**Hand-over after the site visit: long-range inspection aircraft**

The customer inspects pipelines and power lines as a service, and assembles and repairs its own field equipment. Battery aircraft land too often and helicopters cost too much. They want an unmanned hydrogen-electric aircraft that takes off and lands vertically and cruises on a fixed wing. Volume is 50 a year.

**What it must do**
- Carry 10 kg of payload along a 200 km route, and stay up for six hours.
- Weigh 95 kg ready to fly, without payload.
- Withstand 3 g with payload, in flight and at touchdown.
- Land in stubble: nothing except the landing gear lower than 300 mm.
- Work in light rain.

**What it must fit**
- A field shelter 4 m wide and 3.5 m deep. Two people may remove parts by hand tools to get it in.
- A 50 V main bus, to suit their chargers.
- Their stock hydrogen cylinder: 28 litres, 350 bar, 236 mm diameter, 840 mm long over the neck, thread M18 x 1.5, 10.6 kg. They exchange cylinders in the field and won't take the wing off to do it.
- Fuel-cell gas ports G1/8.

**Safety**
- Leaked hydrogen must not collect inside, and every relief must discharge outside.
- A person must be able to disarm the lifting rotors while standing clear, with the disarming point at least 400 mm outside any rotor's disc.

**Money and making**
The works cost should stay under €90,000 without payload, and airframe tooling under €50,000 in total. We are a light-metal and sheet-plastics shop. We have no laminating room or people trained for it, and we can't heat-treat a welded assembly. The customer's technicians will do repairs, so damaged pieces should be replaceable singly or cheap to remake.

**Design reasoning**

## What six hours and 3 g ask for

Two stacks of 2.4 kW suit a wing-borne cruise. At 0.65 V a cell they turn about 52% of the hydrogen's energy into current. Six hours at 4.8 kW needs 4.8 x 6 / (0.52 x 33.3) = 1.7 kg of gas. One stock cylinder holds about 0.65 kg. Two give 1.3 kg; a third adds 10.6 kg to an aircraft already over its mass target, so I stop at two.

The parts add up to an estimated 110 kg, plus 4.5 kg of cable. With payload I size for 124.5 kg, or 1,221 N a g.

The wing has 1.76 m², so it carries 694 N/m². At a lift coefficient of 1.45 it stalls near 28 m/s, and cruise is set at 34 m/s. A 3 g pull needs 28 x √3 = 48 m/s, which sets the air loads.

## Two fuselages that are also the rotor booms

| Choice | Alternative, sized at the limits | Taken, and why |
|---|---|---|
| Body | One fuselage: two cylinders abreast make it over 472 mm wide, and the rotors still need booms | Two 300 mm fuselages, each with cylinder, stack, batteries, two lift rotors and a pusher |
| Hover power | Stacks alone: 16 kW at the shafts means at least seven of 2.4 kW | Lithium packs for hover, two stacks for cruise |
| Fitting the shelter | Wing joint beside the pylon: about 290 N m a g | Joint 1.7 m out: 50 N m a g, and 3.4 m left to stow |
| Main spar | Aluminium tube of the same size: skin strain 0.77% at 3 g | Carbon tube: 0.27%; spruce crushes near 0.35% |

The payload pod hangs under the wing between the fuselages. An inverted-V tail joins their tail cones. Lift rotors hang below, leaving the crowns free for hatches.

## Wing, pylons and gear at 3 g

At the pylon's inboard hanger, lift gives about 315 N m a g, ignoring the wing's own weight. The main spar is 40 mm outside with a 2.5 mm wall, so its section modulus is 2,600 mm³: 363 MPa at 3 g, against about 700 MPa expected of this tube. A 30 mm carbon joiner carries each plug-in panel, and a 10 mm pin stops it twisting.

Each fuselage stands on one leg. At touchdown a leg takes 1,830 N, 332 mm from the fuselage axis: 608 N m, which must pass through the pylon. The two hangers stand 64 mm apart between centres, so they see a couple of 9.5 kN. They are therefore 7075-T6, as are the main frames and pylon blocks, with two 10 mm shoulder bolts at each pylon.

The leg is a 55 x 30 x 4 mm tube. At its outer bolt, 1,830 N x 292 mm over 3,700 mm³ gives 144 MPa. A quarter of the load sideways raises that to about 205 MPa, of 240.

Welding softens the skid to about 110 MPa, and we can't restore it. A solid liner bonded in after welding keeps the gusset's toe at 355 N x 440 mm x 3 / 5,200 mm³ = 90 MPa, or about 102 with a quarter of the load sideways. A hollow liner with 3 mm walls would save 1 kg on the two skids, but leaves 4,460 mm³: that side load would take the toe to about 120 MPa, past yield.

## What turns, and what turns it

| Axis | Needs | Has |
|---|---|---|
| 4 lift rotors, 1,250 mm | 305 N each in hover: 4.0 kW, 15 N m | 19 N m rated; 23 N m peak at 460 N |
| 2 pushers, 580 mm | 2 kW at 5,250 rpm: 3.6 N m | 4 N m rated |
| 4 ailerons, ±20°; 4 tail surfaces, ±25° | About 1.1 N m at 48 m/s (aileron, coefficient 0.5) | 1.1 N m rated, 3.2 N m peak |

The rotors are driven directly, and two bearings in each motor take the thrust. A milled plate between two frames takes each lift motor's load. Servo arm and surface horn are both 24 mm long, so the linkage is 1:1.

## Hydrogen, air and the 50 V bus

The cells need 1 MPa over 170 x 64 mm: 10.9 kN, or 2.7 kN on each of four M5 rods. Five disc springs at each rod end follow the cells as they creep. Ribbed end plates carry the G1/8 ports.

Air enters by slots under the wing, passes down through the stack and leaves through the belly. Six 5 mm holes in each fuselage's crown release leaked gas, two sensors watch for it, and the relief pipe goes through the belly.

Two 6S packs in series a side give 50.4 V full. A stack reaches 72 V unloaded, so a power module joins it to the bus. The four packs hold 1.95 kWh, about six minutes of hover.

Power cables run along one side of the fuselage floor and signals along the other, through 26 mm grommets. Pulling either of two plugs under the wing opens both lift contactors.

## Pieces that 50 aircraft a year can pay for

Laminated shells would be lighter, but we can't make them. Injection tools for shells this long would consume the tooling budget. Formed sheet needs one simple tool per shape, and laser cutting and printing need none.

| Pieces | Material | Process and what it asks |
|---|---|---|
| Body shells 1.4 mm, wing and tail skins 1 mm | PC | Vacuum forming, routing; open halves without undercuts |
| Main spar, joiners | Carbon tube | Bought to length; constant section |
| Ribs; stringers | Plywood; spruce | Laser; saw |
| Main frames, hangers | 7075-T6 | Laser; rounded inner corners |
| Other frames | 6061-T6 | Laser, 3 or 5 mm flat |
| Pylon and leg blocks; motor plates, stack end plates, skid liners | 7075-T6; 6061-T6 | Milling; radiused pockets |
| Winglets, fairings, control surfaces, lips | PA12 | Powder printing; ways out for powder |
| Legs and skids | 6061-T6 | Bending, sawing, welding |
| Trays | 5052-H32 | Laser and bend |
| Propellers | Beech | Routing from both sides |

Motors, servos, fans, cell packs, cylinders, valves, controllers and batteries are bought.

## Assembly, and a cylinder change in the field

Frames and longerons come first, then the lower hulls, motors, stack, cylinder and harness. The tail plugs into both fuselages. The wing is lowered on to the pylons and the pod is hung. Hatches, outer panels and gear follow, with propellers last.

For a cylinder change the nose hatch slides forward from under the pylon fairing. With straps and pipes released, the cylinder leaves nose-up at 20°, its valve still on.

## Check against the brief

- **50 a year:** processes chosen for it; capacity to be tested.
- **10 kg payload:** included in every load above; rails to be tested.
- **200 km:** 1.6 h at 34 m/s, within the gas carried; to be tested.
- **Six hours:** missed. About 4.5 h with payload. Is that enough? A third cylinder also needs larger stacks.
- **95 kg:** missed. About 110 kg plus 4.5 kg of cables. May it stay 19.5 kg over, plus what the pylons' thicker metal adds? One cylinder less saves only 10.6 kg.
- **3 g:** missed at touchdown with a quarter of the load sideways, for the pylon pieces' bolt holes; otherwise to be tested. With that side load the skid's weld has only 7% in hand, on an estimated weld strength, so the drop test must confirm it.
- **300 mm clearance:** met; the pusher tips are lowest at 375 mm.
- **Light rain:** to be tested. Slots drain through the motor openings and the stack boards are varnished.
- **Shelter:** met with panels off, each held by one M4 screw: 3.4 m wide of 4, and 2.9 m deep of 3.5 with the blades at their worst.
- **50 V bus:** met, 40 to 50.4 V.
- **Stock cylinder, G1/8 ports:** met. The bay is drawn round 236 mm diameter, 840 mm over the neck and M18 x 1.5, and each end plate has a G1/8 port.
- **Cylinder exchange with the wing on:** to be tried on the first airframe.
- **Leaked gas:** to be tested. Reliefs discharge outside.
- **Disarming point:** met, about 530 mm outside the nearest disc, where 400 is asked.
- **€90,000 and €50,000 tooling:** not costed, so not shown; pieces, bought units and forming tools have to be priced before release. Formed shells, laser-cut frames, prints and stock tube serve both.
- **Single-piece repair:** met for hatches, panels and propellers, which unscrew; missed for bonded skins, which must be cut off and remade. Would spare formed skins do?

Weak spots: the stacks have little or no margin in level cruise, and level flight needs both. What pushers, fans and electronics draw must be added up against their 4.8 kW before release; if it is more, the stacks must grow. If one fails, the autopilot must land on the packs; the charge to keep for that has to be worked out. Lift thrust is 1,840 / 1,221 = 1.5 times the weight. If a quarter of the landing load comes sideways, the pylon pieces are estimated to reach yield locally at their bolt holes. They need thicker metal there, still to be sized, which adds weight.

The model that follows doesn't have this thicker pylon metal yet. All four items below hold up its release, as do the pricing and the cruise power sum asked for above.

1. Calculate pylons and skids for a sideways landing, then drop-test them.
2. Set the battery reserve and prove it with one stack off.
3. Get the customer's answers on endurance and weight.
4. Get the one on skins.

design.py (build123d, millimetres) builds the pieces and their assembly, and ends with product, the parts list, where each made piece names the folder of its shop programs. Its other words: bodies: what moves as one, the first standing still; joins: how the copies of a body hold; joints: a tree, each at 0 in the pose drawn; loops: pins that close a linkage; cables: drawn only; order: each copy with the way it comes from, and how far; show: about six seconds of the product at work; carries: the load of its use; yearly: how many are made in a year; spec: the ratings, loads, sizes and flows of such a product; drives: what moves each axis; tools: tool points with their payload; balances: it walks, flies, swims or balances. Part 1 of 5:

FILE: design.py
"""Twin-fuselage hydrogen VTOL aircraft: x along the span, y aft, z up, standing on its skids."""

from collections import defaultdict
from functools import cache
from math import asin, atan2, cos, degrees, hypot, pi, radians, sin, sqrt, tan

from build123d import *


# The airframe is rated for 3 g with its payload, in flight and at touchdown.
# Every screw that ends in tapped metal goes in with medium thread locker

BOND = 0.15  # glue line under a skin
SEAM = 0.09  # each shell stops so far short of a seam
SLIP = 0.2  # play of a bonded tube in its hole
CLEAR = {3: 3.4, 4: 4.5, 5: 5.5, 6: 6.6, 8: 9}  # clearance holes, ISO 273 medium
PITCH = {3: 0.5, 4: 0.7, 5: 0.8, 6: 1, 8: 1.25}
PRINT_WALL = 1.6
PILOT = 2.3  # for tapping screws of 2.9
INSERT_L = 8
CLINCH_HOLE = 5.4  # for self-clinching nuts M4

# Fuselage. Heights inside it count from its axis.
FUSE_X, FUSE_Z, FUSE_R = 770, 665, 150
NOSE_Y, NOSE_L, SEAM_Y = -1095, 545, 118
SEAM_GAP, SEAM_RING_W = 2, 16  # the ring seam, and the ring that lies under it
CONE_Y, CONE_BLEND, CONE_ANGLE, END_Y = 1000, 900, 13.5, 1545
HULL_WALL = 1.4
FRAME_T, MAIN_T, MAIN_BORE = 3, 5, 230
MAIN_BORE_TOP, MAIN_BORE_CORNER = 112, 40  # over the bore's flat top, a beam takes the leg's moment into the tongue
KEEL_HOLE_D, KEEL_HOLE_AT = 24, (16, -125)  # two holes lighten a main frame between the leg block's screws
TONGUE_FOOT, TONGUE_FILLET = 72, 8  # from the block's middle down, a main frame's tongue widens into its ring
NOSE_FRAME_Y, STACK_FRAME_Y, FIREWALL_Y = -950, 385, 1470
MAIN_Y, MAIN_PITCH = 200, 130  # the pair of frames that carries wing and leg
LONGERON_W, LONGERON_WALL, LONGERON_CORNER, LONGERON_ANGLES = 15, 1, 1.5, (13, 51)  # bonded along the hull, so far below its rim
WAY_D, WAY_AT, GROMMET_LIP = 26, (100, -83), 2  # cable ways: power on -x, signals on +x
RING = 34  # depth of a ring frame
LUG_YS = {"nose hatch": (95,), "saddle": (165, 350), "stack hatch": (440, 690, 940), "pod tub": (95, 330)}  # screws of the shells that come off
LUG_L, LUG_T, LUG_H, LUG_RISE = 24, 10, 22, 12
SADDLE_WASHER, SADDLE_SQUEEZE = (9, 4.2, 1), 0.15  # the saddle carries the pylon fairing, so it floats under rubber washers
# Lips lap the seam of the nose hatch from frame to frame: start, end, screw. The first runs round the tip
NOSE_LIPS = {"Nose lip": (NOSE_Y, -952, -1000), "Bow lip": (-948, -732, -810), "Bay lip": (-728, -562, -645)}
LIP_H, LIP_BOSS, HATCH_LIP_L, HATCH_LIP_YS = 10, 11, 160, (-476, -270, -65)  # straight lips lie along the cylinder
INLET_XS, INLET_YS, INLET_W, INLET_L = (56, 70, 84, 98), (200, 320), 8, 90  # air slots in the saddle, under the wing and ahead of the stack, too narrow for a finger
# Rain that enters the slots drains by the motor windows; the stack boards are varnished against it
TAIL_INLET = (1430, 64, 60, 16)  # cools the pusher, and lets a ratchet reach its screws: place, width, length, radius
FILL_D, FILL_ANGLE, FILL_PAD = 38, 68, (54, 56, 7)  # a hole to each side of the keel, so far below the rim: the filling nipple outboard, a plug inboard
FILL_WELL_D, FILL_WELL_H, FILL_WELL_FLOOR = 32, 20, 6  # the nipple stands in a well and ends level with the keel, clear of the rear rotor
SOCKET_D, SOCKET_Z, SOCKET_NECK, SOCKET_BACK = 12, 132, 6, 14  # keyed round connectors
SENSOR_AT, BAY_SENSOR_AT, SENSOR_L = (36, 127), (0, 146), 22  # leak sensors: ahead of the stack, and at the top of the bay over the cylinder's neck
BLEED_YS, BLEED_D = {"nose hatch": (-500, 0), "saddle": (290, 372), "stack hatch": (396, 960)}, 5  # holes in the crown that let leaked gas out

# Lift rotors and pushers
LIFT_YS, MOTOR_BAY = (-645, 915), 170
PLATE_W, PLATE_T, PLATE_Z, PLATE_SCREW_X = 124, 10, -122, 48
PLATE_EYE, PLATE_END_WINDOW, PLATE_SIDE_WINDOW = 44, (56, 78, 40), (44, 22, 56)  # place, width, length
LIFT_MOTOR = dict(d=147, high=64, hub=56, nose=10, shaft=15, race=(32, 9), slots=36, base=70, base_m=6, prop=40, prop_m=5)
PUSH_MOTOR = dict(d=78, high=66, hub=42, nose=48, shaft=10, race=(22, 6), slots=12, base=44, base_m=4, prop=28, prop_m=4)
MOTOR_WINDOW, PILOT_D, PILOT_L, CLAMP_T = 156, 10, 8, 3
# Blade rows: radius, chord, thickness, twist. A lift propeller pulls 460 N at 3100 rpm, a pusher 48 N for 2 kW at 5250 rpm and 34 m/s
LIFT_BLADE = dict(hub=36, rows=[(0, 70, 46, 0), (25, 68, 43, 1), (75, 58, 23, 12), (125, 72, 15, 17.5), (200, 88, 12, 17.5), (300, 80, 9.5, 14.5), (425, 62, 7.5, 11), (550, 44, 5.5, 8.5), (600, 34, 4.5, 8), (625, 20, 3.5, 7.5)])
PUSH_BLADE = dict(hub=34, rows=[(0, 54, 45, 0), (15, 52, 42, 1), (45, 36, 23, 18), (75, 35, 12, 35), (110, 37, 8.5, 35), (160, 34, 7, 27), (210, 29, 5.5, 20), (260, 23, 4, 17), (290, 14, 3, 15)])
LIFT_POSE, PUSH_POSE = {1: (-6, -5), -1: (8, -8)}, {1: -11, -1: -5}
LIFT_ESC, LIFT_ESC_Y = (86, 46, 32, 104), 55  # length, width, height, screw pitch
PUSH_ESC, PUSH_ESC_AT = (72, 44, 24, 86), (-78, 770)
EAR_T = 3

# Hydrogen and fuel cell
TANK_D, TANK_L, TANK_Y, TANK_Z, NECK_D, NECK_L, NECK_M = 236, 820, -640, 12, 40, 20, 18  # neck M18 x 1.5; its place sets the empty centre of gravity at y = 115
LINER_T, LINER_SQUEEZE = 3.5, 1.5
CRADLE_YS, CRADLE_W, CRADLE_TOP, CRADLE_WALL = (-380, 40), 30, 4, 3
STRAP_W, STRAP_T, STRAP_BEND, STRAP_SCREW_X, STRAP_END_X = 25, 2, 2, 133, 142
TANK_TILT = 20  # nose up by so much, the cylinder slides out through the nose hatch with its valve on
REGULATOR_D, REGULATOR_L, KNOB, FITTING_L = 44, 112, (36, 14), 14
REGULATOR_PORTS, REGULATOR_TAP, SOLENOID_L, TRANSDUCER_L = 80, 102, 34, 26  # from the neck: vent, solenoid and transducer; outlet and fill port
RELIEF_D, RELIEF_WALL, RELIEF_IN, RELIEF_OUT = 10, 1, 10, 6  # the pipe that takes every relief out through the belly
NIPPLE_M, NIPPLE_IN, NIPPLE_OUT, NIPPLE_HEX = 16, 30, 30, (22, 6)
STACK_Y, STACK_Z, PACK = 545, 10, (170, 236, 64)
COLLECTOR_T, TAB_X, TAB_W, TAB_H = 1, 45, 20, 36
INSULATOR_T, INSULATOR_RIM, SEAL_BORE, SEAL_CORD = 1, 3, 10, 2.5  # collector and insulator together are the O-rings' groove
END_PLATE, PORT_X, PORT_D, PORT_PITCH = (212, 80, 12), 74, 9.73, 0.907  # so thick under springs and valve; ports G1/8
END_PLATE_H, END_PLATE_RIM, END_PLATE_WEB, END_PLATE_FLOOR, POCKET_R = 34, 12, 4, 3, 7  # ribs on its back keep it flat on the cells
TIE_AT, TIE_L, DOWEL_AT, DOWEL_IN = (93, 24), 306, (74, 22), 5
# Each end of a tie rod (8.8) bears on disc springs in series, which follow the cells as they swell and creep.
# The nuts are tightened crosswise until the springs have their fitted height: 2.7 kN a rod, 1 MPa on the cells
DISC, DISC_FREE, DISC_FITTED, DISC_COUNT = (25, 12.2, 1.5), 2.05, 1.67, 5  # DIN 2093 A: outside, bore, thickness; height of one
DISC_SEAT, DISC_SEAT_PLAY = (26, 12.1, 1), 0.5  # thrust washer AS 1226, which keeps their edge off the aluminium
DISC_GUIDE, DISC_GUIDE_HEAD = (12, 6.1, 16), (15, 3)  # headed bush DIN 172 A, which centres them and slides in the plate
BUFFER_D, BUFFER_H, BUFFER_X = 15, 15, 80
VALVE_D, VALVE_L, VALVE_TAP = 24, 40, 27
GASKET_T, GASKET_W, GASKET_SQUEEZE, PLENUM_FLOOR = 6, 10, 1.8, 3
FILTER, FILTER_EAR = (166, 212, 12), (10, 3)  # open-cell mat over the cells' air channels
FAN, FAN_T, FAN_BORE, FAN_PITCH = 140, 38, 134, 124.5
TRAY_T, TRAY_FLANGE, TRAY_RELIEF, TRAY_SCREW_DROP, TRAY_Z = 1.5, 22, 5, 14, -45
STACK_TRAY_W, STACK_TRAY_SCREW_X, LEAD_HOLE_AT, POWER_HOLE_AT = 220, 80, (84, 710), (10, 718)
SHIM = (9, 4.3, 0.8)  # the tray is so much shorter than its bay; the washers that fill the gap are chosen to fit
STACK_BOARD, STACK_BOARD_AT, BOARD_T, BOARD_EDGE, STANDOFF_H, STANDOFF_HOLE = (76, 84), (66, 778), 1.6, 5, 8, 4.2
LIFT_CONTACTOR, STACK_CONTACTOR, STACK_CONTACTOR_AT = (50, 58, 66, 26), (40, 42, 54, 20), (-15, 770)  # diameter, height, screw pitch, stud pitch
POWER_MODULE, POWER_MODULE_Y = (112, 66, 45, 128), 668  # hangs under the tray

# Lift battery
LIFT_PACK, BATTERY_SCREW_X, BAND_W, BAND_T, BAND_PITCH = (64, 200, 91), 42, 20, 1.5, 90
LIFT_CONTACTOR_AT, FUSE_AT, FUSE_LINK = (-48, 5), (48, 5), (64, 26, 22, 80)
BULKHEAD_WINDOW = (88, 130, 50)  # height, width, depth

# Landing gear
LEG_W, LEG_T, LEG_WALL, LEG_CORNER = 55, 30, 4, 12
LEG_ROOT, LEG_BEND, LEG_ANGLE, LEG_BOW, SKID_X = -62, 130, 55, 600, 332  # x from the fuselage axis
PAD_W, PAD_DROP, PAD_BOSS, LEG_BOLT_X, PLUG_L, SLEEVE_D = 170, 6, 28, 40, 130, 16
FLARE_BEND, FLARE_RISE, FLARE_R, FLARE_W = 20, 30, 80, 36  # the leg blends into the hull: from so far round its bend to so far below the rim
FLARE_END = 35.5  # so far below the rim its wall ends square, on a land in place of a feather edge
LEG_BLOCK, LEG_BLOCK_Z, LEG_BLOCK_SCREW_X, LEG_BLOCK_WINDOW = (116, 18), -131, 42, (52, 105)
SKID_L, SKID_W, SKID_H, SKID_WALL, SKID_CORNER, SKID_PILOT = 1220, 40, 30, 3, 6, 3.8
GUSSET_L, GUSSET_H, GUSSET_T, GUSSET_TOE = 85, 85, 20, 3
SKID_LINER_L, SKID_LINER_CORNER = 400, 4  # a solid bar that reaches past the welds at both gussets' toes
PLUG_PLAY, CAP_SPIGOT_L = 1, 12  # plug, liner and caps clear the raw bores of leg and skid by so much, which polyurethane adhesive fills
CRUSH_R, CRUSH_PITCH = 1, 20  # ribs that centre plug and caps while it cures
FOOT_L, FOOT_W, FOOT_H, FOOT_SCREW_Y, FOOT_FLOOR = 115, 44, 28, 30, 11
FOOT_SPACER, FOOT_WASHER = (10, 5.3, 10), (15, 5.3, 1)  # outside, bore, length

# Wing. A side of an aerofoil is a chain of arcs (radius over chord, heading at its end) and a flat flank (its slope).
WING_Z, SKIN, INCIDENCE = 880, 1, 3  # set nose up about the pylons, so that the bodies fly nearly level
WING_FOIL = ([(0.024, 55), (0.1, 32), (0.34, 14), (0.76, 0)], 9.5), ([(0.024, 50), (0.045, 20), (0.12, 5), (0.6, 0)], 2.5)  # 14% thick, 4% camber
ROOT_LE, ROOT_CHORD, TAPER_X, TIP_X, TIP_LE, TIP_CHORD = -32, 400, 1200, 2400, 8, 268
JOINT_X = 1700  # transport joint of the plug-in panels
# Main spar and joiners are high-modulus carbon tubes, stiff enough to keep the bending out of skins and stringers.
# They are bonded with epoxy, on a glass scrim where they meet aluminium; the skins are bonded on warm, to stay taut
SPAR_D, SPAR_WALL, SPAR_AT = 40, 2.5, (85, 12)
REAR_SPAR_D, REAR_SPAR_WALL, REAR_SPAR_AT = 20, 1, (230, 8.5)
JOINER_D, JOINER_WALL, JOINER_IN, JOINER_END, BUSH_L = 30, 2, 180, 2300, 30
BUSH_D = SPAR_D - 2 * SPAR_WALL - 2 * BOND
RIB_T, END_RIB_T, CENTRE_RIB_T, RIB_XS = 4, 6, 12, (175, 315, 455, 595, 935, 1065, 1195)
TAPER_RIBS = {"Taper rib": 1400, "Outer taper rib": 1580}  # those ahead of an aileron carry its hinge frame
PANEL_RIBS = {"Panel rib": 1850, "Aileron rib": 1970, "Outer aileron rib": 2150, "Tip rib": 2280}
# Stringers keep the skins from buckling; their places are shares of the chord, negative on the lower skin
STRINGER, ROOT_SHARES = (3, 8), (0.1, 0.18, 0.25, 0.33, 0.39, 0.45, 0.52, 0.6, 0.72, -0.18, -0.42, -0.58)
TAPER_SHARES, TIP_SHARES = (0.12, 0.23, 0.35, 0.46, 0.58, -0.42), (0.2, 0.38, 0.53, -0.42)
NOSE_TUBES, NOSE_TUBE_WALL = {"Root": 18, "Taper": 16, "Panel": 12, "Tail": 10}, 1  # both skins are bonded round them
TRAILING_STRIP, SHORT_STRIP_L, SHORT_STRIP_XS = (-22, -8), 100, (1260, 1795, 2310)  # and on to these
WING_WAY, WING_WAY_D, PANEL_WAY, OUTER_WAY_D = (155, 12), 26, (140, 10), 16
GLAND_D, GLAND_SQUEEZE, GLAND_Y, GLAND_BORES = 22, 0.5, 190, ((-3, 7), (4.5, 3))  # shuts the wing off from each gas bay: place and size of its two bores
ARMING_AT, SOCKET_PAD = (1640, 117), (50, 20)
LOCK_AT, LOCK_D, LOCK_BLOCK = (200, 7), 10, (30, 24, 19)  # pin against twist
WINGLET_BEND, WINGLET_CANT, WINGLET_L, WINGLET_LE, WINGLET_CHORD, SPIGOT_L = 50, 72, 170, 191, 88, 10
# Each pylon block sits in a fork of two hangers, on two fitted bolts; the front one shears at 22 kN at most, of 50
FORK, FORK_PLAY, FORK_SLEEVES = 58, 0.3, (44, 24)  # a sleeve on each spar sets the fork's width
BLOCK, BLOCK_Z, BLOCK_WINDOW, BLOCK_SCREW, BLOCK_LEAD_IN = (FORK - FORK_PLAY, 34), 841, (35, 68), (20.5, 11), 1.5
BOLT_D, BOLT_Y, BOLT_HEAD, BOLT_THREAD, BOLT_WAY_D = 10, 48, (16, 7), (8, 13), 20  # shoulder screw ISO 7379 in reamed holes
HANGER_T, HANGER_L, HANGER_EDGE, HANGER_YS, TONGUE_W = 6, 122, 16, (45, 285), FORK - 1
HANGER_GUSSET_Y, HANGER_GUSSET_Z, HANGER_FILLET = 68, 3, 8  # a gusset runs from under the main spar to so far over the front bolt
HANGER_WINDOW, HANGER_WINDOW_AT = (60, 32, 12), (3, 8)  # lightens the tongue between its bolts, below the skin
SADDLE_WINDOW_W, POD_WINDOW_W = 82, 64  # the frames' tongues pass these, under the pylon fairings
PYLON_YS, PYLON_W, PYLON_NOSE, PYLON_WALL = (20, 150, 250, 358), 96, 30, 2.4
DOME_R, DOME_Y, DOME_Z, DOME_POST = 170, 177, -52, 11  # heights count from the chord
DOME_BLEND, DOME_FOOT, DOME_EDGE = 36, (338, 378), 1.2  # as wide as the printer takes
GNSS_D, GNSS_H, GNSS_YS, GNSS_Z = 60, 16, (125, 225), 62

# Tail. Each sloping panel has its own frame: x down the slope from the knee, y aft from the leading edge.
TAIL_FOIL = (([(0.024, 55), (0.09, 32), (0.24, 14), (0.4, 0)], 6),) * 2
KNEE, TAIL_SLOPE, KNEE_R = (122, 1116, 1160), 36, 40
TAIL_TOP, TAIL_ROOT, TAIL_TOP_CHORD, TAIL_ROOT_CHORD, CUFF_END = 35, 655, 220, 256, 800
TAIL_SPAR_D, TAIL_SPAR_WALL, TAIL_SPAR_Y, TAIL_SPAR_XS = 22, 1, 55, (0, 770)
TAIL_WAY, TAIL_WAY_D, TAIL_RIB_X, TAIL_LEAD_Y, TAIL_LEAD_D = (74, 4), 9, 350, 100, 20  # the leads' plug passes the hole in the cone
TAIL_SOCKET, TAIL_SOCKET_X, TAIL_SOCKET_BACK, TAIL_SOCKET_SCREW = (48, 36, 46), 740, 21.5, 18

# Control surfaces. Each has its own frame: x along the trailing edge, y aft, z up from the lower skin's inside.
AILERON_XS, AILERON_L, AILERON_RANGE = (1490, 2060), 320, 20
ELEVON_XS, ELEVON_L, ELEVON_RANGE = (197, 497), 260, 25
WEDGE, HINGE_Y, SHROUD_Y, WEB_Y, WEB_T, CHEEK_T, END_GAP = 12, -70, -75.5, -80, 9, 12, 1
PIN_D, PIN_L, PIN_IN_CHEEK, PIN_PLAY, PIN_STOP_Z = 4, 20, 10, 0.4, 1.2
ARM_L, HORN_T, BALL_W, BALL_BOSS = 24, 5, 6, 1
SERVO, SERVO_EARS, SERVO_HOLES, SERVO_UP, SERVO_SHAFT, SERVO_Y = (40.4, 20, 36.7), 54.5, (49.5, 10), 10, 10.1, -119.5
SERVO_X = -20.6  # the ears' seat
COVER, COVER_T, COVER_CORNER, COVER_GAP, COVER_SCREW, RAIL = (126, 71), 2.4, 6, 0.6, (58, 23), (52.5, 17, 9)  # rail: inner face, width, height
COVER_RIB, ROD_L = (28, 2, 6.5), 35  # rib: inner face, width, height

# Pod. Heights inside it count from its axis.
POD_Z, POD_R, POD_NOSE_Y, POD_NOSE_L, POD_TAPER_Y, POD_TAPER_R, POD_TAPER_ANGLE = 585, 180, -395, 445, 400, 1130, 29
POD_FRAME_YS, POD_TRAY_Z, POD_TRAY_W, POD_TRAY_SCREW_X = (55, 394), 88, 250, 100  # the trays face down, toward the tub
POD_BEAM, POD_WINDOW, POD_WAYS = 112, (50, 228, 78, 20), ((-12, -30), (-12, 30))  # the frames' cross beam and the window under it, and the trays' cable holes
POD_WAY_D = 34  # the leads' plugs pass its grommet
POD_LIPS = {"Pod nose lip": (POD_NOSE_Y, -250, -300), "Pod bow lip": (-249, 52, -100), "Pod taper lip": (398, 700, 560), "Pod tail lip": (701, 980, 820)}
POD_RAIL_D, POD_RAIL_WALL, POD_RAIL_AT, POD_RAIL_START, PAYLOAD_Y = 16, 2, (145, 20), -100, 50  # the load trims the centre of gravity to y = 110
KEY_Y, PITOT_D, PITOT_L, PITOT_Z = 378, 4, 35, 215  # power key behind the pylon, airspeed probe flush in its nose
AUTOPILOT, RADIO, SERVO_PACK = (76, 46, 26, 94), (80, 56, 22, 94), (80, 90, 68, 94)
SERVO_BOARD, AVIONICS_X = (100, 70), 65
RANGER_D, RANGER_H, RANGER_Y = 24, 20, 380

# Sizes that follow
BOTTOM, TOP = (Align.CENTER, Align.CENTER, Align.MIN), (Align.CENTER, Align.CENTER, Align.MAX)
MAIN_YS = (MAIN_Y - MAIN_PITCH / 2, MAIN_Y + MAIN_PITCH / 2)
BLOCK_L = MAIN_PITCH - MAIN_T
BAY_YS = [y + s * MOTOR_BAY / 2 for y in LIFT_YS for s in (-1, 1)]
SEAT_R, NECK_Y = TANK_D / 2 + LINER_T, TANK_Y + TANK_L + NECK_L
END_PLATE_Y = PACK[1] / 2 + COLLECTOR_T + INSULATOR_T  # inner face, from the stack's middle
VENT_Y = STACK_Y + END_PLATE_Y + END_PLATE[2] + VALVE_TAP
RELIEF_Y, FILL_Y, PORT_Z = NECK_Y + REGULATOR_PORTS, NECK_Y + REGULATOR_TAP, TANK_Z - REGULATOR_D / 2 - FITTING_L
FORE_END, AFT_START = SEAM_Y - SEAM_GAP / 2, SEAM_Y + SEAM_GAP / 2
WING = Pos(0, MAIN_Y, WING_Z) * Rot(-INCIDENCE, 0, 0) * Pos(0, -MAIN_Y, 0)
HANGER_XS = (FORK / 2, FUSE_X - FORK / 2 - HANGER_T, FUSE_X + FORK / 2)  # inboard faces
BOLT_L = FORK + 2 * HANGER_T
SPANS = {"Root": (-TAPER_X, TAPER_X), "Taper": (TAPER_X, JOINT_X - END_RIB_T), "Panel": (JOINT_X + END_RIB_T, TIP_X - SPIGOT_L), "Tail": (TAIL_TOP + SPIGOT_L, TAIL_ROOT - SPIGOT_L)}
STRINGER_SPANS = {"Root": (HANGER_XS[0] + HANGER_T, HANGER_XS[1]), "Middle": (HANGER_XS[2] + HANGER_T, TAPER_X), "Taper": SPANS["Taper"], "Panel": SPANS["Panel"]}
LONGERON_R = sqrt((FUSE_R - HULL_WALL - BOND) ** 2 - (LONGERON_W / 2 - LONGERON_CORNER) ** 2) - LONGERON_W / 2
LONGERON_TURNS = [turn for angle in LONGERON_ANGLES for turn in (-angle, 180 + angle)]
PIN_STOP = PIN_L - PIN_IN_CHEEK - END_GAP + PIN_PLAY + 2.9 / 2  # the screw behind a hinge pin, from the surface's end
TAIL_FRAME_Y = KNEE[1] + TAIL_SPAR_Y + TAIL_SOCKET_BACK + FRAME_T / 2
HINGE_Z = -HINGE_Y * tan(radians(WEDGE / 2))
SERVO_AXIS = (SERVO_Y - SERVO[0] / 2 + SERVO_SHAFT, SERVO[1] / 2 - SKIN)
LEG_TOP = -FUSE_R - PAD_DROP
SKID_TOP = FOOT_H + SKID_H - FUSE_Z
TAIL = Pos(KNEE) * Rot(0, TAIL_SLOPE, 0)
TAIL_IN_FUSELAGE = Pos(-FUSE_X, 0, -FUSE_Z) * TAIL


def both(x, y):
    return [(x, y), (-x, y)]


def corners(x, y):
    return both(x, y) + both(x, -y)


def on_circle(d):
    """Four places on a bolt circle, at 45 degrees."""
    return corners(d / sqrt(8), d / sqrt(8))


def facing(at, way):
    """A place whose z points that way."""
    return Plane(at, z_dir=way).location


def spot(place, *point):
    return (place * Pos(*point)).position


def heading(place, *way):
    return spot(place, *way) - place.position


def polar(r, angle):
    return Vector(r * cos(radians(angle)), r * sin(radians(angle)))


def arc(centre, r, start, end):
    return Edge.make_three_point_arc(*(Vector(centre) + polar(r, a) for a in (start, (start + end) / 2, end)))


def between(one, other):
    """The face between two runs of edges, which lines close where their ends don't meet."""
    ends = [(one[0] @ 0, other[0] @ 0), (one[-1] @ 1, other[-1] @ 1)]
    return Face(Wire([*one, *other, *(Edge.make_line(a, b) for a, b in ends if (a - b).length > 1e-6)]))


def crossing(edges, start, end):
    """Where a run of edges meets a line."""
    return Wire(edges).distance_to_with_closest_points(Edge.make_line(start, end))[1]


def other_hand(part):
    with BuildPart() as hand:
        add(mirror(part, Plane.YZ, mode=Mode.PRIVATE))
    return hand.part


# Round bodies: a meridian is a run of edges, radius along x, lying so far inside the outer face


def nose_line(r, tip, length, end, inset):
    """The shell's inner face is an ellipse, and the other lines run parallel to it."""
    a, b, out, turns = r - HULL_WALL, length - HULL_WALL, HULL_WALL - inset, [k * pi / 40 for k in range(21)]
    points = [Vector(a * sin(t), tip + length - b * cos(t)) + Vector(b * sin(t), -a * cos(t)).normalized() * out for t in turns]
    nose = Edge.make_spline(points, [Vector(a + out * b / a, 0), Vector(0, b + out * a / b)], parameters=turns, scale=False)
    return [nose, Edge.make_line(points[-1], (r - inset, end))]


def fore_line(inset, end=FORE_END):
    return nose_line(FUSE_R, NOSE_Y, NOSE_L, end, inset)


def mid_line(inset, start=AFT_START, end=CONE_Y):
    return [Edge.make_line((FUSE_R - inset, start), (FUSE_R - inset, end))]


def saddle_line(inset):
    return mid_line(inset, end=STACK_FRAME_Y)


def hatch_line(inset):
    return mid_line(inset, STACK_FRAME_Y)


def cone_line(inset, end=END_Y):
    blend = arc((FUSE_R - CONE_BLEND, CONE_Y), CONE_BLEND - inset, 0, CONE_ANGLE)
    start = blend @ 1
    run = Vector(-tan(radians(CONE_ANGLE)), 1) * (end - start.Y)
    return [blend, Edge.make_bezier(start, start + run / 2, start + run)]


def aft_line(inset, start=AFT_START, end=END_Y):
    return mid_line(inset, start) + cone_line(inset, end)


def pod_line(inset):
    taper = arc((POD_R - POD_TAPER_R, POD_TAPER_Y), POD_TAPER_R - inset, 0, POD_TAPER_ANGLE)
    tip_r = (taper @ 1).X / cos(radians(POD_TAPER_ANGLE))
    return [*nose_line(POD_R, POD_NOSE_Y, POD_NOSE_L, POD_TAPER_Y, inset), taper, arc(taper @ 1 - polar(tip_r, POD_TAPER_ANGLE), tip_r, POD_TAPER_ANGLE, 90)]


def wall_of(line):
    return between(line(0), line(HULL_WALL))


def inside_of(edges):
    a, b = edges[0] @ 0, edges[-1] @ 1
    return between(edges, [Edge.make_line((0, a.Y), (0, b.Y))])


def frame_r(y, t=FRAME_T):
    """Radius of a frame that is bonded into the fuselage at y."""
    inset, y = HULL_WALL + BOND, y + (t / 2 if y > 0 else -t / 2)
    if y < NOSE_Y + NOSE_L:
        return (FUSE_R - inset) * sqrt(1 - ((NOSE_Y + NOSE_L - y) / (NOSE_L - inset)) ** 2)
    run = min(max(y - CONE_Y, 0), (CONE_BLEND - inset) * sin(radians(CONE_ANGLE)))
    return FUSE_R - CONE_BLEND + sqrt((CONE_BLEND - inset) ** 2 - run**2) - max(y - CONE_Y - run, 0) * tan(radians(CONE_ANGLE))


UPPER, LOWER = Axis((0, 0, 0), (0, -1, 0)), Axis.Y  # half a turn about these sweeps the upper and the lower half


# Aerofoils: chord along x, thickness along y; out = 0 is the inside of the skin


def foil_side(foil, side, le, chord, out=0.0, end=1.0):
    chain, slope = foil[side < 0]
    at, angle, edges = Vector(le, 0), 90, []
    for r, to in [*chain, (None, -slope)]:
        r = r * chord if r else ((le + chord - at.X) * tan(radians(slope)) - at.Y) / (1 / cos(radians(slope)) - 1)
        centre = at - polar(r, angle + 90)
        points = [centre + polar(r + out, a + 90) for a in (angle, (angle + to) / 2, to)]
        edges.append(Edge.make_three_point_arc(*(Vector(p.X, side * p.Y) for p in points)))
        at, angle = centre + polar(r, to + 90), to
    tail = (1 - end) * chord * tan(radians(slope)) + out / cos(radians(slope))
    return [*edges, Edge.make_line(edges[-1] @ 1, (le + end * chord, side * tail))]


def foil_face(foil, le, chord, out=0.0, end=1.0):
    return between(foil_side(foil, 1, le, chord, out, end), foil_side(foil, -1, le, chord, out, end))


def wing_at(x):
    """Aerofoil, leading edge and chord at a station of the wing."""
    f = max(x - TAPER_X, 0) / (TIP_X - TAPER_X)
    return WING_FOIL, ROOT_LE + f * (TIP_LE - ROOT_LE), ROOT_CHORD + f * (TIP_CHORD - ROOT_CHORD)


def tail_at(x):
    return TAIL_FOIL, 0, TAIL_TOP_CHORD + max(x - TAIL_TOP, 0) / (TAIL_ROOT - TAIL_TOP) * (TAIL_ROOT_CHORD - TAIL_TOP_CHORD)


def station(x):
    return Plane.YZ.offset(x).location


def sections(shape_at, xs, out=SKIN, end=1.0):
    return [station(x) * foil_face(*shape_at(x), out, end) for x in xs]


def tapered(faces):
    """A ruled loft whose flat flanks are true planes."""
    flat = lambda face: all(edge.length - (edge @ 1 - edge @ 0).length < 1e-6 for edge in face.edges())
    ruled = Solid.make_loft([face.outer_wire() for face in faces], ruled=True)
    return Solid(Shell([Face(Wire([Edge.make_line(edge @ 0, edge @ 1) for edge in face.edges()])) if flat(face) else face for face in ruled.faces()]))


def skin_sections(shape_at, xs, side):
    return [station(x) * between(*(foil_side(shape_at(x)[0], side, *shape_at(x)[1:], out) for out in (SKIN, 0))) for x in xs]


def wing_top(y):
    """Height of the inner wing's upper face over its chord."""
    return crossing(foil_side(WING_FOIL, 1, ROOT_LE, ROOT_CHORD, SKIN), (y, 0), (y, ROOT_CHORD)).Y


def wing_floor(x, y):
    """A place on the inside of the lower skin's flat flank, z up."""
    foil, le, chord = wing_at(abs(x))
    return Pos(x, y, (y - le - chord) * tan(radians(foil[1][1]))) * Rot(foil[1][1], 0, 0)


@cache
def stringer_at(share, x):
    """The middle of a stringer in the section at station x; its y points out through the skin."""
    foil, le, chord = wing_at(x)
    side, y = 1 if share > 0 else -1, le + abs(share) * chord
    a, b = (crossing(foil_side(foil, side, le, chord), (u, -chord), (u, chord)) for u in (y - side, y + side))
    return Pos((a + b) / 2) * Rot(0, 0, degrees(atan2(b.Y - a.Y, b.X - a.X))) * Pos(0, -BOND - STRINGER[1] / 2)


def nose_tube_y(shape_at, x, span):
    return shape_at(x)[1] + NOSE_TUBES[span] / 2 + BOND


def control_place(shape_at, x, hand=1):
    """The frame of a control surface whose middle is at station x, on the right or the left panel."""
    edge = [Vector(hand * s, sum(shape_at(s)[1:]), 0) for s in (x, x + 1)]
    along = (edge[1] - edge[0]) * hand
    flank = polar(1, shape_at(x)[0][1][1])
    return Plane(edge[0], x_dir=along, z_dir=along.cross(Vector(0, flank.X, flank.Y))).location


def plan_of(place, x, y, w, l, r):
    """A rounded window that lies in a control surface's frame, as seen from above."""
    along, centre = heading(place, 1, 0, 0), spot(place, x, y, 0)
    with BuildSketch() as window:
        with Locations(Pos(centre.X, centre.Y) * Rot(0, 0, degrees(atan2(along.Y, along.X)))):
            RectangleRounded(w, l, r)
    return window.face()


def plan(x, y, w, l=None, r=4):
    """A round or rounded window, as seen from above."""
    with BuildSketch() as window:
        with Locations((x, y)):
            if l:
                RectangleRounded(w, l, r)
            else:
                Circle(w / 2)
    return window.face()


def control_cuts(shape_at, xs, length, side):
    """The windows that control surfaces and their servo covers need in a skin."""
    places = [control_place(shape_at, x) for x in xs]
    windows = [plan_of(at, 0, SHROUD_Y + 45, length + 2 * END_GAP, 90, 2.5) for at in places]
    return windows + [plan_of(at, 0, SERVO_Y, *(size + 2 * COVER_GAP for size in COVER), COVER_CORNER + COVER_GAP) for at in places if side < 0]


@cache
def screw_places(line, y):
    """Where screws at y enter a round body square to its face, z outward: over the rim at +x and at -x, and under it at +x."""
    a, b = (crossing(line(0), (0, v), (2 * POD_R, v)) for v in (y - 0.5, y + 0.5))
    rise = degrees(asin(2 * LUG_RISE / (a.X + b.X)))
    return [Rot(0, turn, 0) * facing((a + b) / 2, (b.Y - a.Y, a.X - b.X, 0)) for turn in (-rise, 180 + rise, rise)]


SCREWED = {
    "nose hatch": (fore_line, [*(lip[2] for lip in NOSE_LIPS.values()), *HATCH_LIP_YS, *LUG_YS["nose hatch"]]),
    "saddle": (mid_line, LUG_YS["saddle"]),
    "stack hatch": (mid_line, LUG_YS["stack hatch"]),
    "pod tub": (pod_line, [*(lip[2] for lip in POD_LIPS.values()), *LUG_YS["pod tub"]]),
}


def hole_at(place, d):
    return place.position, heading(place, 0, 0, -1), d


def screw_holes(name, turned=Pos()):
    line, ys = SCREWED[name]
    return [hole_at(turned * at, CLEAR[4]) for y in ys for at in screw_places(line, y)[:2]]


def fill_place(side):
    """On the hull's belly, z outward and y along the fuselage."""
    return Pos(0, FILL_Y, 0) * Rot(0, side * (90 + FILL_ANGLE), 0) * Pos(0, 0, FUSE_R)


def belly_hole(r, x, y, d):
    return Vector(x, y, -sqrt(r * r - x * x)), Vector(0, 0, 1), d


def cone_hole(y, d):
    """Where a line down the tail's slope, so far behind its leading edge, enters the tail cone."""
    centre = spot(TAIL_IN_FUSELAGE.inverse(), 0, 0, 0)
    r = frame_r(KNEE[1] + y, 0) + HULL_WALL
    return spot(TAIL_IN_FUSELAGE, centre.X - sqrt(r * r - centre.Z**2), y, 0), heading(TAIL_IN_FUSELAGE, 1, 0, 0), d


HOLE_REACH = 9  # a hole through a shell runs so far to each side of its face


@cache
def cuts(name):
    """The routed windows and the drilled holes (place, way, diameter) of each formed shell."""
    if name == "nose hull":
        return [plan(0, LIFT_YS[0], MOTOR_WINDOW)], []
    if name == "rear hull":
        holes = [belly_hole(FUSE_R, -PORT_X, VENT_Y, 7), belly_hole(FUSE_R, 0, RELIEF_Y, RELIEF_D + 0.5), *(hole_at(fill_place(s), FILL_D) for s in (1, -1))]
        return [plan(0, LIFT_YS[1], MOTOR_WINDOW), plan(0, STACK_Y, FAN_BORE), plan(0, *TAIL_INLET), *(plan(x, y, PAD_BOSS + 2) for x, y in both(LEG_BOLT_X, MAIN_Y))], holes
    if name in BLEED_YS:
        holes = screw_holes(name) + [(Vector(0, y, FUSE_R), Vector(0, 0, -1), BLEED_D) for y in BLEED_YS[name]]
        slots = [plan(s * x, y, INLET_W, INLET_L, 3.5) for y in INLET_YS for x in INLET_XS for s in (1, -1)]
        return [plan(0, MAIN_Y - 10, SADDLE_WINDOW_W, MAIN_PITCH + 42), *slots] if name == "saddle" else [], holes
    if name == "cone top":
        return [], [cone_hole(TAIL_SPAR_Y, TAIL_SPAR_D + 1), cone_hole(TAIL_LEAD_Y, TAIL_LEAD_D)]
    if name == "pod top":
        return [plan(0, MAIN_Y, POD_WINDOW_W, MAIN_PITCH + 22)], [(Vector(0, KEY_Y, POD_R), Vector(0, 0, -1), SOCKET_D + SLIP)]
    if name == "pod tub":
        return [], [*screw_holes(name, Rot(0, 180, 0)), belly_hole(POD_R, 0, RANGER_Y, RANGER_D + SLIP)]
    if name == "upper wing":
        windows = control_cuts(wing_at, AILERON_XS[:1], AILERON_L, 1)
        return [*windows, plan(17, WING_WAY[0], 14)], [(Vector((FORK + HANGER_T) / 2, y, wing_top(y)), Vector(0, 0, -1), CLEAR[3]) for y in HANGER_YS]
    if name == "lower wing":
        windows = control_cuts(wing_at, AILERON_XS[:1], AILERON_L, -1)
        front, back = HANGER_GUSSET_Y - 2, MAIN_Y + HANGER_L / 2 + 4
        slots = [plan(x + HANGER_T / 2, (front + back) / 2, HANGER_T + 1, back - front, 2.5) for x in HANGER_XS]  # the glue that holds the hangers seals them
        holes = [((JOINT_X - END_RIB_T - LOCK_BLOCK[0] / 2, LOCK_AT[0]), 10), ((FUSE_X, GLAND_Y), GLAND_D), (ARMING_AT, SOCKET_D + SLIP)]
        return [*windows, plan(0, MAIN_Y, BOLT_L + 2, HANGER_L + 8, 3), *slots], [hole_at(wing_floor(*at) * Rot(180, 0, 0), d) for at, d in holes]
    side = 1 if name.startswith("upper") else -1
    if name.endswith("panel"):
        return control_cuts(wing_at, AILERON_XS[1:], AILERON_L, side), []
    return control_cuts(tail_at, ELEVON_XS, ELEVON_L, side), []


def trimmed(blank, name, seams):
    windows, holes = cuts(name)
    with BuildPart() as shell:
        add(blank)
        for seam in [Plane.XY, *seams]:
            with Locations(seam):
                Box(3 * TIP_X, 3 * TIP_X, 2 * SEAM, mode=Mode.SUBTRACT)
        for window in windows:
            extrude(window, amount=2 * POD_R, both=True, mode=Mode.SUBTRACT)
        for at, way, d in holes:
            with Locations(facing(at, way)):
                Cylinder(d / 2, 2 * HOLE_REACH, mode=Mode.SUBTRACT)
    return shell.part


def half_shell(line, half, name, *seams):
    with BuildPart() as shell:
        revolve(wall_of(line), half, 180)
    return trimmed(shell.part, name, [Plane.XZ.offset(-y) for y in seams])


def skin(shape_at, xs, side, name):
    return trimmed(tapered(skin_sections(shape_at, xs, side)), name, [Plane.YZ.offset(x) for x in (xs[0], xs[-1])])


# Formed shells and skins


def make_nose_hull():
    return half_shell(fore_line, LOWER, "nose hull", FORE_END)


def make_nose_hatch():
    return half_shell(fore_line, UPPER, "nose hatch", FORE_END)


def make_rear_hull():
    return half_shell(aft_line, LOWER, "rear hull", AFT_START)


def make_saddle():
    return half_shell(saddle_line, UPPER, "saddle", AFT_START, STACK_FRAME_Y)


def make_stack_hatch():
    return half_shell(hatch_line, UPPER, "stack hatch", STACK_FRAME_Y, CONE_Y)


@cache
def make_cone_top():
    return half_shell(cone_line, UPPER, "cone top", CONE_Y)


def make_pod_top():
    return half_shell(pod_line, UPPER, "pod top")


def make_pod_tub():
    return half_shell(pod_line, LOWER, "pod tub")


WING_XS, PANEL_XS, TAIL_XS = (0, TAPER_X, JOINT_X), (JOINT_X, TIP_X), (TAIL_TOP, TAIL_ROOT)


@cache
def make_wing_skin(side):
    return skin(wing_at, WING_XS, side, "upper wing" if side > 0 else "lower wing")


@cache
def make_panel_skin(side):
    return skin(wing_at, PANEL_XS, side, "upper panel" if side > 0 else "lower panel")


@cache
def make_tail_skin(side):
    return skin(tail_at, TAIL_XS, side, "upper tail" if side > 0 else "lower tail")


# Printed ends and fairings

SPIGOT_END, SPIGOT_WALL, ROOM_END, ROOM_OUT = 0.85, 4, 0.8, -1  # a spigot and the room inside it stop short of the trailing edge


def winglet_sections(out, end, short=0):
    """Round the bend and up the blade; the trailing edge runs straight aft of the sweep."""
    bend = WINGLET_BEND * radians(WINGLET_CANT)
    rows = [(WINGLET_CANT * k / 6, 0, (k / 6) ** 2 * bend / 2) for k in range(7)] + [(WINGLET_CANT, WINGLET_L - short, bend / 2 + WINGLET_L - short)]
    faces = []
    for cant, run, swept in rows:
        f = swept / (bend / 2 + WINGLET_L)
        at = Pos(0, 0, WINGLET_BEND) * Rot(0, -cant, 0) * Pos(0, 0, -WINGLET_BEND) * station(run)
        faces.append(at * foil_face(WING_FOIL, TIP_LE + f * (WINGLET_LE - TIP_LE), TIP_CHORD + f * (WINGLET_CHORD - TIP_CHORD), out, end))
    return faces


@cache
def make_winglet():
    outer, inner = winglet_sections(SKIN, 1), winglet_sections(ROOM_OUT, ROOM_END - 0.05, 25)
    with BuildPart() as winglet:
        loft(outer[:-1])
        loft(outer[-2:], ruled=True)
        extrude(station(0) * foil_face(*wing_at(TIP_X), -BOND, SPIGOT_END), amount=SPIGOT_L, dir=(-1, 0, 0))
        loft(inner[1:], ruled=True, mode=Mode.SUBTRACT)
        extrude(station(0) * foil_face(*wing_at(TIP_X), -SPIGOT_WALL, ROOM_END - 0.1), amount=SPIGOT_L + 3, both=True, mode=Mode.SUBTRACT)
    return winglet.part


def crown_path(reach):
    down = Vector(cos(radians(TAIL_SLOPE)), 0, -sin(radians(TAIL_SLOPE))) * reach
    with BuildLine() as path:
        FilletPolyline((KNEE[0] + down.X, 0, down.Z), (KNEE[0], 0, 0), (-KNEE[0], 0, 0), (-KNEE[0] - down.X, 0, down.Z), radius=KNEE_R)
    return path.wire()

def make_tail_crown():
    slopes = [Rot(0, 0, turn) * Pos(KNEE[0], hand * TAIL_SPAR_Y, 0) * Rot(0, TAIL_SLOPE, 0) for turn, hand in ((0, 1), (180, -1))]
    start = Pos(KNEE[0], 0, 0) * Rot(0, TAIL_SLOPE, 0)
    with BuildPart() as room:
        for reach, out, end in ((TAIL_TOP - SPIGOT_WALL, ROOM_OUT, ROOM_END), (TAIL_TOP + SPIGOT_L + 1, -SPIGOT_WALL, ROOM_END - 0.1)):
            sweep(start * sections(lambda x: tail_at(0), [reach], out, end)[0], crown_path(reach))
        with Locations((0, TAIL_SPAR_Y, 0)):
            Box(4 * KNEE[0], 6, 4 * TAIL_TOP, mode=Mode.SUBTRACT)  # shear web
        with Locations(*[at * Pos(TAIL_TOP - 10, 0, 0) for at in slopes]):
            Box(2 * TAIL_TOP, TAIL_SPAR_D + 6, 2 * TAIL_TOP, mode=Mode.SUBTRACT)  # round the spar sockets
    with BuildPart() as crown:
        sweep(start * sections(tail_at, [TAIL_TOP])[0], crown_path(TAIL_TOP))
        sweep(start * sections(lambda x: tail_at(0), [TAIL_TOP + SPIGOT_L], -BOND, SPIGOT_END)[0], crown_path(TAIL_TOP + SPIGOT_L))
        add(room.part, mode=Mode.SUBTRACT)
        with Locations(*[at * station(TAIL_SPAR_XS[0]) for at in slopes]):
            Cylinder((TAIL_SPAR_D + SLIP) / 2, 2 * TAIL_TOP, align=BOTTOM, mode=Mode.SUBTRACT)
    return crown.part


@cache
def make_tail_cuff():
    with BuildPart() as hull:
        revolve(inside_of(cone_line(-BOND)), Axis.Y)
    with BuildPart() as room:
        loft(sections(tail_at, (TAIL_ROOT - SPIGOT_L - 1, CUFF_END + 1), ROOM_OUT - 0.5, ROOM_END), ruled=True)
        with Locations((TAIL_ROOT, TAIL_SPAR_Y, 0)):
            Box(CUFF_END, TAIL_SPAR_D + 6, 2 * TAIL_TOP, mode=Mode.SUBTRACT)
    with BuildPart() as cuff:
        loft(sections(tail_at, (TAIL_ROOT, CUFF_END)), ruled=True)
        loft(sections(tail_at, (TAIL_ROOT - SPIGOT_L, TAIL_ROOT), -BOND, SPIGOT_END), ruled=True)
        add(room.part, mode=Mode.SUBTRACT)
        add(TAIL_IN_FUSELAGE.inverse() * hull.part, mode=Mode.SUBTRACT)
        with Locations(station(TAIL_ROOT) * Pos(TAIL_SPAR_Y, 0)):
            Cylinder((TAIL_SPAR_D + SLIP) / 2, CUFF_END, mode=Mode.SUBTRACT)
    return cuff.part


def pylon_plan(inset):
    nose, front, back, tail = PYLON_YS
    half, turn = PYLON_W / 2 - inset, 2 * degrees(atan2(PYLON_W / 2 - PYLON_NOSE, front - nose - PYLON_NOSE))
    with BuildSketch() as outline:
        with BuildLine():
            bow = CenterArc((0, nose + PYLON_NOSE), PYLON_NOSE - inset, -90, 90 - turn)
            TangentArc(bow @ 1, (half, front), tangent=bow % 1)
            Line((half, front), (half, back))
            TangentArc((half, back), (3 - inset, tail - 2 * inset), tangent=(0, 1))
            Line((3 - inset, tail - 2 * inset), (0, tail - 2 * inset))
            mirror(about=Plane.YZ)
        make_face()
    return outline.face()


def pylon_shell(r, z):
    """The fairing between the wing and a body of radius r whose axis lies at height z."""
    with BuildPart() as pylon:
        extrude(Pos(0, 0, r / 2) * pylon_plan(0), amount=WING_Z - z - r / 2 + SPAR_AT[1], dir=(0, 0, 1))
        extrude(pylon_plan(PYLON_WALL), amount=WING_Z, dir=(0, 0, 1), mode=Mode.SUBTRACT)
        with Locations((0, MAIN_Y, 0)):
            Cylinder(r + BOND, 2 * ROOT_CHORD, rotation=(90, 0, 0), mode=Mode.SUBTRACT)
        extrude(Pos(0, 0, -z) * WING * sections(wing_at, [0], SKIN + 1)[0], amount=PYLON_W, both=True, mode=Mode.SUBTRACT)  # leaked gas leaves by this gap
        extrude(Pos(0, 0, -z) * WING * pylon_plan(-PYLON_WALL), amount=PYLON_W, dir=(0, 0, 1), mode=Mode.SUBTRACT)
        with Locations(*[(0, MAIN_Y + s * BOLT_Y, BLOCK_Z - z) for s in (1, -1)]):
            Cylinder(BOLT_WAY_D / 2, 2 * PYLON_W, rotation=(0, 90, 0), mode=Mode.SUBTRACT)  # for the wing bolts, their nuts and the keys
    return pylon.part


def make_pylon_fairing():
    with BuildPart() as fairing:
        add(pylon_shell(FUSE_R + SLIP, FUSE_Z))
        with Locations(facing((0, SEAM_Y + 2, 0), (0, -1, 0))):
            Cylinder(FUSE_R + 1, SEAM_Y, align=BOTTOM, mode=Mode.SUBTRACT)  # the nose hatch slides out under it
    return fairing.part


PITOT_AT = facing((0, PYLON_YS[0], PITOT_Z), (0, 1, 0))


def make_pod_pylon():
    with BuildPart() as pylon:
        add(pylon_shell(POD_R, POD_Z))
        with Locations(PITOT_AT * Pos(0, 0, PYLON_WALL - 0.4)):
            Cylinder(PITOT_D, PITOT_L / 2, align=BOTTOM)
        with Locations(PITOT_AT):
            Cylinder((PITOT_D + SLIP) / 2, 2 * PITOT_L, mode=Mode.SUBTRACT)
    return pylon.part


DOME_SCREWS = [(x, y) for y0 in HANGER_YS for x, y in both((FORK + HANGER_T) / 2, y0)]


def dome_seat(y):
    return round(wing_top(y)) + 6


def make_centre_fairing():
    centre = Pos(0, DOME_Y, DOME_Z) * Rot(90, 0, 0)
    with BuildPart() as room:
        with Locations(centre):
            Sphere(DOME_R - 2)
        with Locations(*DOME_SCREWS):
            Cylinder(DOME_POST / 2, DOME_R, align=BOTTOM, mode=Mode.SUBTRACT)
        with Locations(*[(0, y, GNSS_Z) for y in GNSS_YS]):
            Cylinder(GNSS_D / 2 + PRINT_WALL, DOME_R, align=BOTTOM, mode=Mode.SUBTRACT)
            Cylinder((GNSS_D + SLIP) / 2, GNSS_H, align=BOTTOM)
            Cylinder(GNSS_D / 2 - 2, DOME_R, align=BOTTOM)
        with Locations(centre):
            Sphere(DOME_R - 2, mode=Mode.INTERSECT)
    with BuildPart() as fairing:
        with Locations(centre):
            Sphere(DOME_R)
        split(bisect_by=Plane.XY)
        extrude(sections(wing_at, [0], SKIN + DOME_EDGE)[0], amount=2 * DOME_R, both=True)
        fillet(fairing.faces().filter_by(GeomType.SPHERE).edges().filter_by(lambda edge: max((edge @ t).Z for t in (0, 0.5, 1)) < GNSS_Z), DOME_BLEND)
        with BuildSketch():
            with Locations((0, DOME_Y)):
                Ellipse(DOME_FOOT[0] / 2, DOME_FOOT[1] / 2)
        extrude(amount=DOME_R, mode=Mode.INTERSECT)
        add(room.part, mode=Mode.SUBTRACT)
        extrude(sections(wing_at, [0], SKIN + 0.18)[0], amount=2 * DOME_R, both=True, mode=Mode.SUBTRACT)
        with Locations(*[(x, y, dome_seat(y)) for x, y in DOME_SCREWS]):
            Cylinder(CLEAR[3] / 2, DOME_R, mode=Mode.SUBTRACT)
            Cylinder(3.3, DOME_R, align=BOTTOM, mode=Mode.SUBTRACT)
    return fairing.part


# After painting, each has its leading edges taped and is balanced on a mandrel


def blade_section(x, chord, thick, twist, hub):
    """Four quarters of Bezier points: a rounded block at the hub (hub = 1) that turns into a cambered aerofoil."""
    crest, camber, full = 0.16 * chord * (1 - hub), 0.02 * chord * (1 - hub), 0.55 + 0.25 * hub
    quarters = []
    for edge, side in ((1, 1), (-1, 1), (-1, -1), (1, -1)):
        y, z = edge * chord / 2, side * thick / 2 + camber
        nose = (full if edge > 0 else 0.3 + 0.5 * hub) * side * thick / 2
        reach = full * (chord / 2 - crest) * edge
        points = [(y, 0), (y, nose), (crest + reach, z), (crest, z)][:: edge * side]
        quarters.append([Vector(x, u, v).rotate(Axis.X, twist) for u, v in points])
    return quarters


def eased(rows):
    """Between each two rows, four rows of a curve that passes through both and never overshoots them."""
    rates = [[(v - u) / (b[0] - a[0]) for u, v in zip(a, b)] for a, b in zip(rows, rows[1:])]
    slopes = [[1] + [0] * (len(rows[0]) - 1), *([2 * p * q / (p + q) if p * q > 0 else 0 for p, q in zip(a, b)] for a, b in zip(rates, rates[1:])), rates[-1]]
    moved = lambda k, by: [value + by * slope for value, slope in zip(rows[k], slopes[k])]
    return [(a, moved(k, (b[0] - a[0]) / 3), moved(k + 1, (a[0] - b[0]) / 3), b) for k, (a, b) in enumerate(zip(rows, rows[1:]))]


def blade_nets(lift):
    rows = (LIFT_BLADE if lift else PUSH_BLADE)["rows"]
    rows = [(*row, hub) for row, hub in zip(rows, [1, 1, 0.4] + [0] * len(rows))]
    return [list(net) for span in eased(rows) for net in zip(*(blade_section(*row) for row in span))]


def blades(lift):
    """Both blades, lofted through their rows; turning about +z they pull along +z."""
    nets = blade_nets(lift)
    faces = [Face.make_bezier_surface(net) for net in nets] + [Face(Wire([Edge.make_bezier(*net[-1]) for net in nets[-4:]]))]
    return Solid(Shell(faces + [face.rotate(Axis.Z, 180) for face in faces]))


@cache
def make_propeller(lift):
    blade, motor = (LIFT_BLADE, LIFT_MOTOR) if lift else (PUSH_BLADE, PUSH_MOTOR)
    with BuildPart() as propeller:
        add(blades(lift))
        Box(3 * blade["rows"][-1][0], FUSE_R, blade["hub"], mode=Mode.INTERSECT)
        Hole((PILOT_D + 0.1) / 2)
        with Locations(*on_circle(motor["prop"])):
            Hole(CLEAR[motor["prop_m"]] / 2)
    return propeller.part


# The leg is aged to T6 after bending and the gear is used as welded; a liner, bonded in afterwards, bridges the skid's softened middle

LEG_DROP = LEG_BEND * (1 - cos(radians(LEG_ANGLE))) + LEG_BOW * cos(radians(LEG_ANGLE))
LEG_FLAT = SKID_X - LEG_ROOT - LEG_BEND * sin(radians(LEG_ANGLE)) - LEG_BOW * (1 - sin(radians(LEG_ANGLE)))
LEG_SHIN = LEG_TOP - LEG_T / 2 - LEG_DROP - SKID_TOP


def make_leg():
    with BuildLine() as path:
        flat = Line((LEG_ROOT, 0), (LEG_ROOT + LEG_FLAT, 0))
        bend = JernArc(flat @ 1, flat % 1, LEG_BEND, -LEG_ANGLE)
        bow = JernArc(bend @ 1, bend % 1, LEG_BOW, LEG_ANGLE - 90)
        Line(bow @ 1, bow @ 1 - Vector(0, LEG_SHIN))
    with BuildPart() as leg:
        with BuildSketch(Plane.YZ.offset(LEG_ROOT)):
            RectangleRounded(LEG_W, LEG_T, LEG_CORNER)
            RectangleRounded(LEG_W - 2 * LEG_WALL, LEG_T - 2 * LEG_WALL, LEG_CORNER - LEG_WALL, mode=Mode.SUBTRACT)
        sweep(path=Rot(90, 0, 0) * path.wire())
        with Locations(*both(LEG_BOLT_X, 0)):
            Cylinder(CLEAR[8] / 2, 2 * LEG_T, mode=Mode.SUBTRACT)
    return leg.part


def make_skid():
    with BuildPart() as skid:
        with BuildSketch(Plane.XZ):
            RectangleRounded(SKID_W, SKID_H, SKID_CORNER)
            RectangleRounded(SKID_W - 2 * SKID_WALL, SKID_H - 2 * SKID_WALL, SKID_CORNER - SKID_WALL, mode=Mode.SUBTRACT)
        extrude(amount=SKID_L / 2, both=True)
        with Locations(*[(0, y, -SKID_H / 2) for y in FOOT_SCREW_YS]):
            Cylinder(SKID_PILOT / 2, 4 * SKID_WALL, mode=Mode.SUBTRACT)  # for tapping screws of 4.8
    return skid.part


SKID_LINER = (SKID_W - 2 * SKID_WALL - PLUG_PLAY, SKID_H - 2 * SKID_WALL - PLUG_PLAY)


def make_skid_liner():
    with BuildPart() as liner:
        with BuildSketch(Plane.XZ):
            RectangleRounded(*SKID_LINER, SKID_LINER_CORNER)
        extrude(amount=SKID_LINER_L / 2, both=True)
    return liner.part


FOOT_YS = [s * (SKID_L - FOOT_L) / 2 for s in (-1, 1)]
FOOT_SCREW_YS = [y + s * FOOT_SCREW_Y for y in FOOT_YS for s in (-1, 1)]


def make_leg_gusset():
    with BuildPart() as gusset:
        with BuildSketch():
            with BuildLine():
                Polyline((GUSSET_TOE, GUSSET_H), (0, GUSSET_H), (0, 0), (GUSSET_L, 0), (GUSSET_L, GUSSET_TOE))
                RadiusArc((GUSSET_L, GUSSET_TOE), (GUSSET_TOE, GUSSET_H), GUSSET_L + 5)
            make_face()
        extrude(amount=GUSSET_T)
    return gusset.part


def make_foot():
    with BuildPart() as foot:
        with BuildSketch():
            RectangleRounded(FOOT_W, FOOT_L, 8)
        extrude(amount=-FOOT_H, taper=3)
        fillet(foot.edges().group_by(Axis.Z)[0], 4)
        with Locations(*[(0, s * FOOT_SCREW_Y, -FOOT_FLOOR) for s in (1, -1)]):
            Cylinder((FOOT_SPACER[0] + SLIP) / 2, 2 * FOOT_H, mode=Mode.SUBTRACT)
            Cone(9, 8, FOOT_H - FOOT_FLOOR, align=TOP, mode=Mode.SUBTRACT)
        with Locations((0, 0, -FOOT_FLOOR)):
            Cone(9, 8, FOOT_H - FOOT_FLOOR, align=TOP, mode=Mode.SUBTRACT)
    return foot.part


def crush_ribs(bore_w, bore_h, length):
    """Six ribs along z that all but reach the walls of a bore, each with a lead-in at its tip."""
    x, y = ((size - SLIP) / 2 - CRUSH_R for size in (bore_w, bore_h))
    with BuildPart(mode=Mode.PRIVATE) as ribs:
        with Locations(*both(x, 0), *corners(CRUSH_PITCH / 2, y)):
            Cylinder(CRUSH_R, length, align=BOTTOM)
        chamfer(ribs.edges().group_by(Axis.Z)[-1], 2 * CRUSH_R / 3)
    return ribs.part


def make_leg_plug():
    """Closes the leg's end, and carries the sleeves in that keep the bolts from crushing it."""
    w, h = LEG_W - 2 * LEG_WALL, LEG_T - 2 * LEG_WALL
    with BuildPart() as plug:
        with BuildSketch(Plane.YZ.offset(LEG_ROOT)):
            RectangleRounded(w - PLUG_PLAY, h - PLUG_PLAY, LEG_CORNER - LEG_WALL)
        extrude(amount=PLUG_L)
        chamfer(plug.edges().group_by(Axis.X)[-1], 1)
        add(station(LEG_ROOT) * crush_ribs(w, h, PLUG_L - 2))
        with BuildSketch(Plane.YZ.offset(LEG_ROOT)):
            RectangleRounded(LEG_W, LEG_T, LEG_CORNER)
        extrude(amount=-3)
        with Locations(*both(LEG_BOLT_X, 0)):
            Cylinder((SLEEVE_D + 2 * SLIP) / 2, LEG_T, mode=Mode.SUBTRACT)
        with BuildSketch():
            RectangleRounded(2 * LEG_BOLT_X - SLEEVE_D - 10, LEG_W - 2 * LEG_CORNER, 5)
        extrude(amount=LEG_T, both=True, mode=Mode.SUBTRACT)
    return plug.part


def make_skid_cap():
    w, h = SKID_W - 2 * SKID_WALL, SKID_H - 2 * SKID_WALL
    with BuildPart() as cap:
        with BuildSketch():
            RectangleRounded(SKID_W, SKID_H, SKID_CORNER)
        extrude(amount=6)
        fillet(cap.edges().group_by(Axis.Z)[-1], 4)
        with BuildSketch():
            RectangleRounded(w - PLUG_PLAY, h - PLUG_PLAY, SKID_CORNER - SKID_WALL)
            RectangleRounded(SKID_W - 4 * SKID_WALL, SKID_H - 4 * SKID_WALL, 2, mode=Mode.SUBTRACT)
        extrude(amount=-CAP_SPIGOT_L)
        chamfer(cap.faces().sort_by(Axis.Z)[0].outer_wire().edges(), 0.8)
        add(Rot(180, 0, 0) * crush_ribs(w, h, CAP_SPIGOT_L - 2))
    return cap.part


def make_leg_pad():
    with BuildPart() as pad:
        with BuildSketch(Plane.XY.offset(LEG_TOP)):
            RectangleRounded(PAD_W, LEG_W + 10, 14)
        extrude(amount=FUSE_R / 2)
        Cylinder(FUSE_R + BOND, FUSE_R, rotation=(90, 0, 0), mode=Mode.SUBTRACT)
        with Locations(*both(LEG_BOLT_X, 0)):
            Hole((PAD_BOSS + 0.4) / 2)
        with BuildSketch(Plane.XY.offset(LEG_TOP + 3)):
            RectangleRounded(PAD_W - 10, LEG_W, 9)
            with Locations(*both(LEG_BOLT_X, 0)):
                Rectangle(PAD_BOSS + 6, LEG_W, mode=Mode.SUBTRACT)
        extrude(amount=FUSE_R / 2, mode=Mode.SUBTRACT)
    return pad.part


def flare_outline():
    """From the pad along the top of the leg, and by a hollow curve up into the hull."""
    centre, floor = (LEG_ROOT + LEG_FLAT, LEG_TOP - LEG_T / 2 - LEG_BEND), LEG_TOP + SLIP
    start, top = PAD_W / 2 + SLIP, polar(FUSE_R - 5, -FLARE_RISE)
    bend = arc(centre, floor - centre[1], 90, 90 - FLARE_BEND)
    with BuildSketch() as outline:
        with BuildLine():
            Polyline(top, (start, top.Y), (start, floor), bend @ 0)
            add(bend)
            Line(bend @ 1, bend @ 1 + Vector(0, PRINT_WALL))
            RadiusArc(bend @ 1 + Vector(0, PRINT_WALL), top, FLARE_R)
        make_face()
    return Plane.XZ * outline.face()
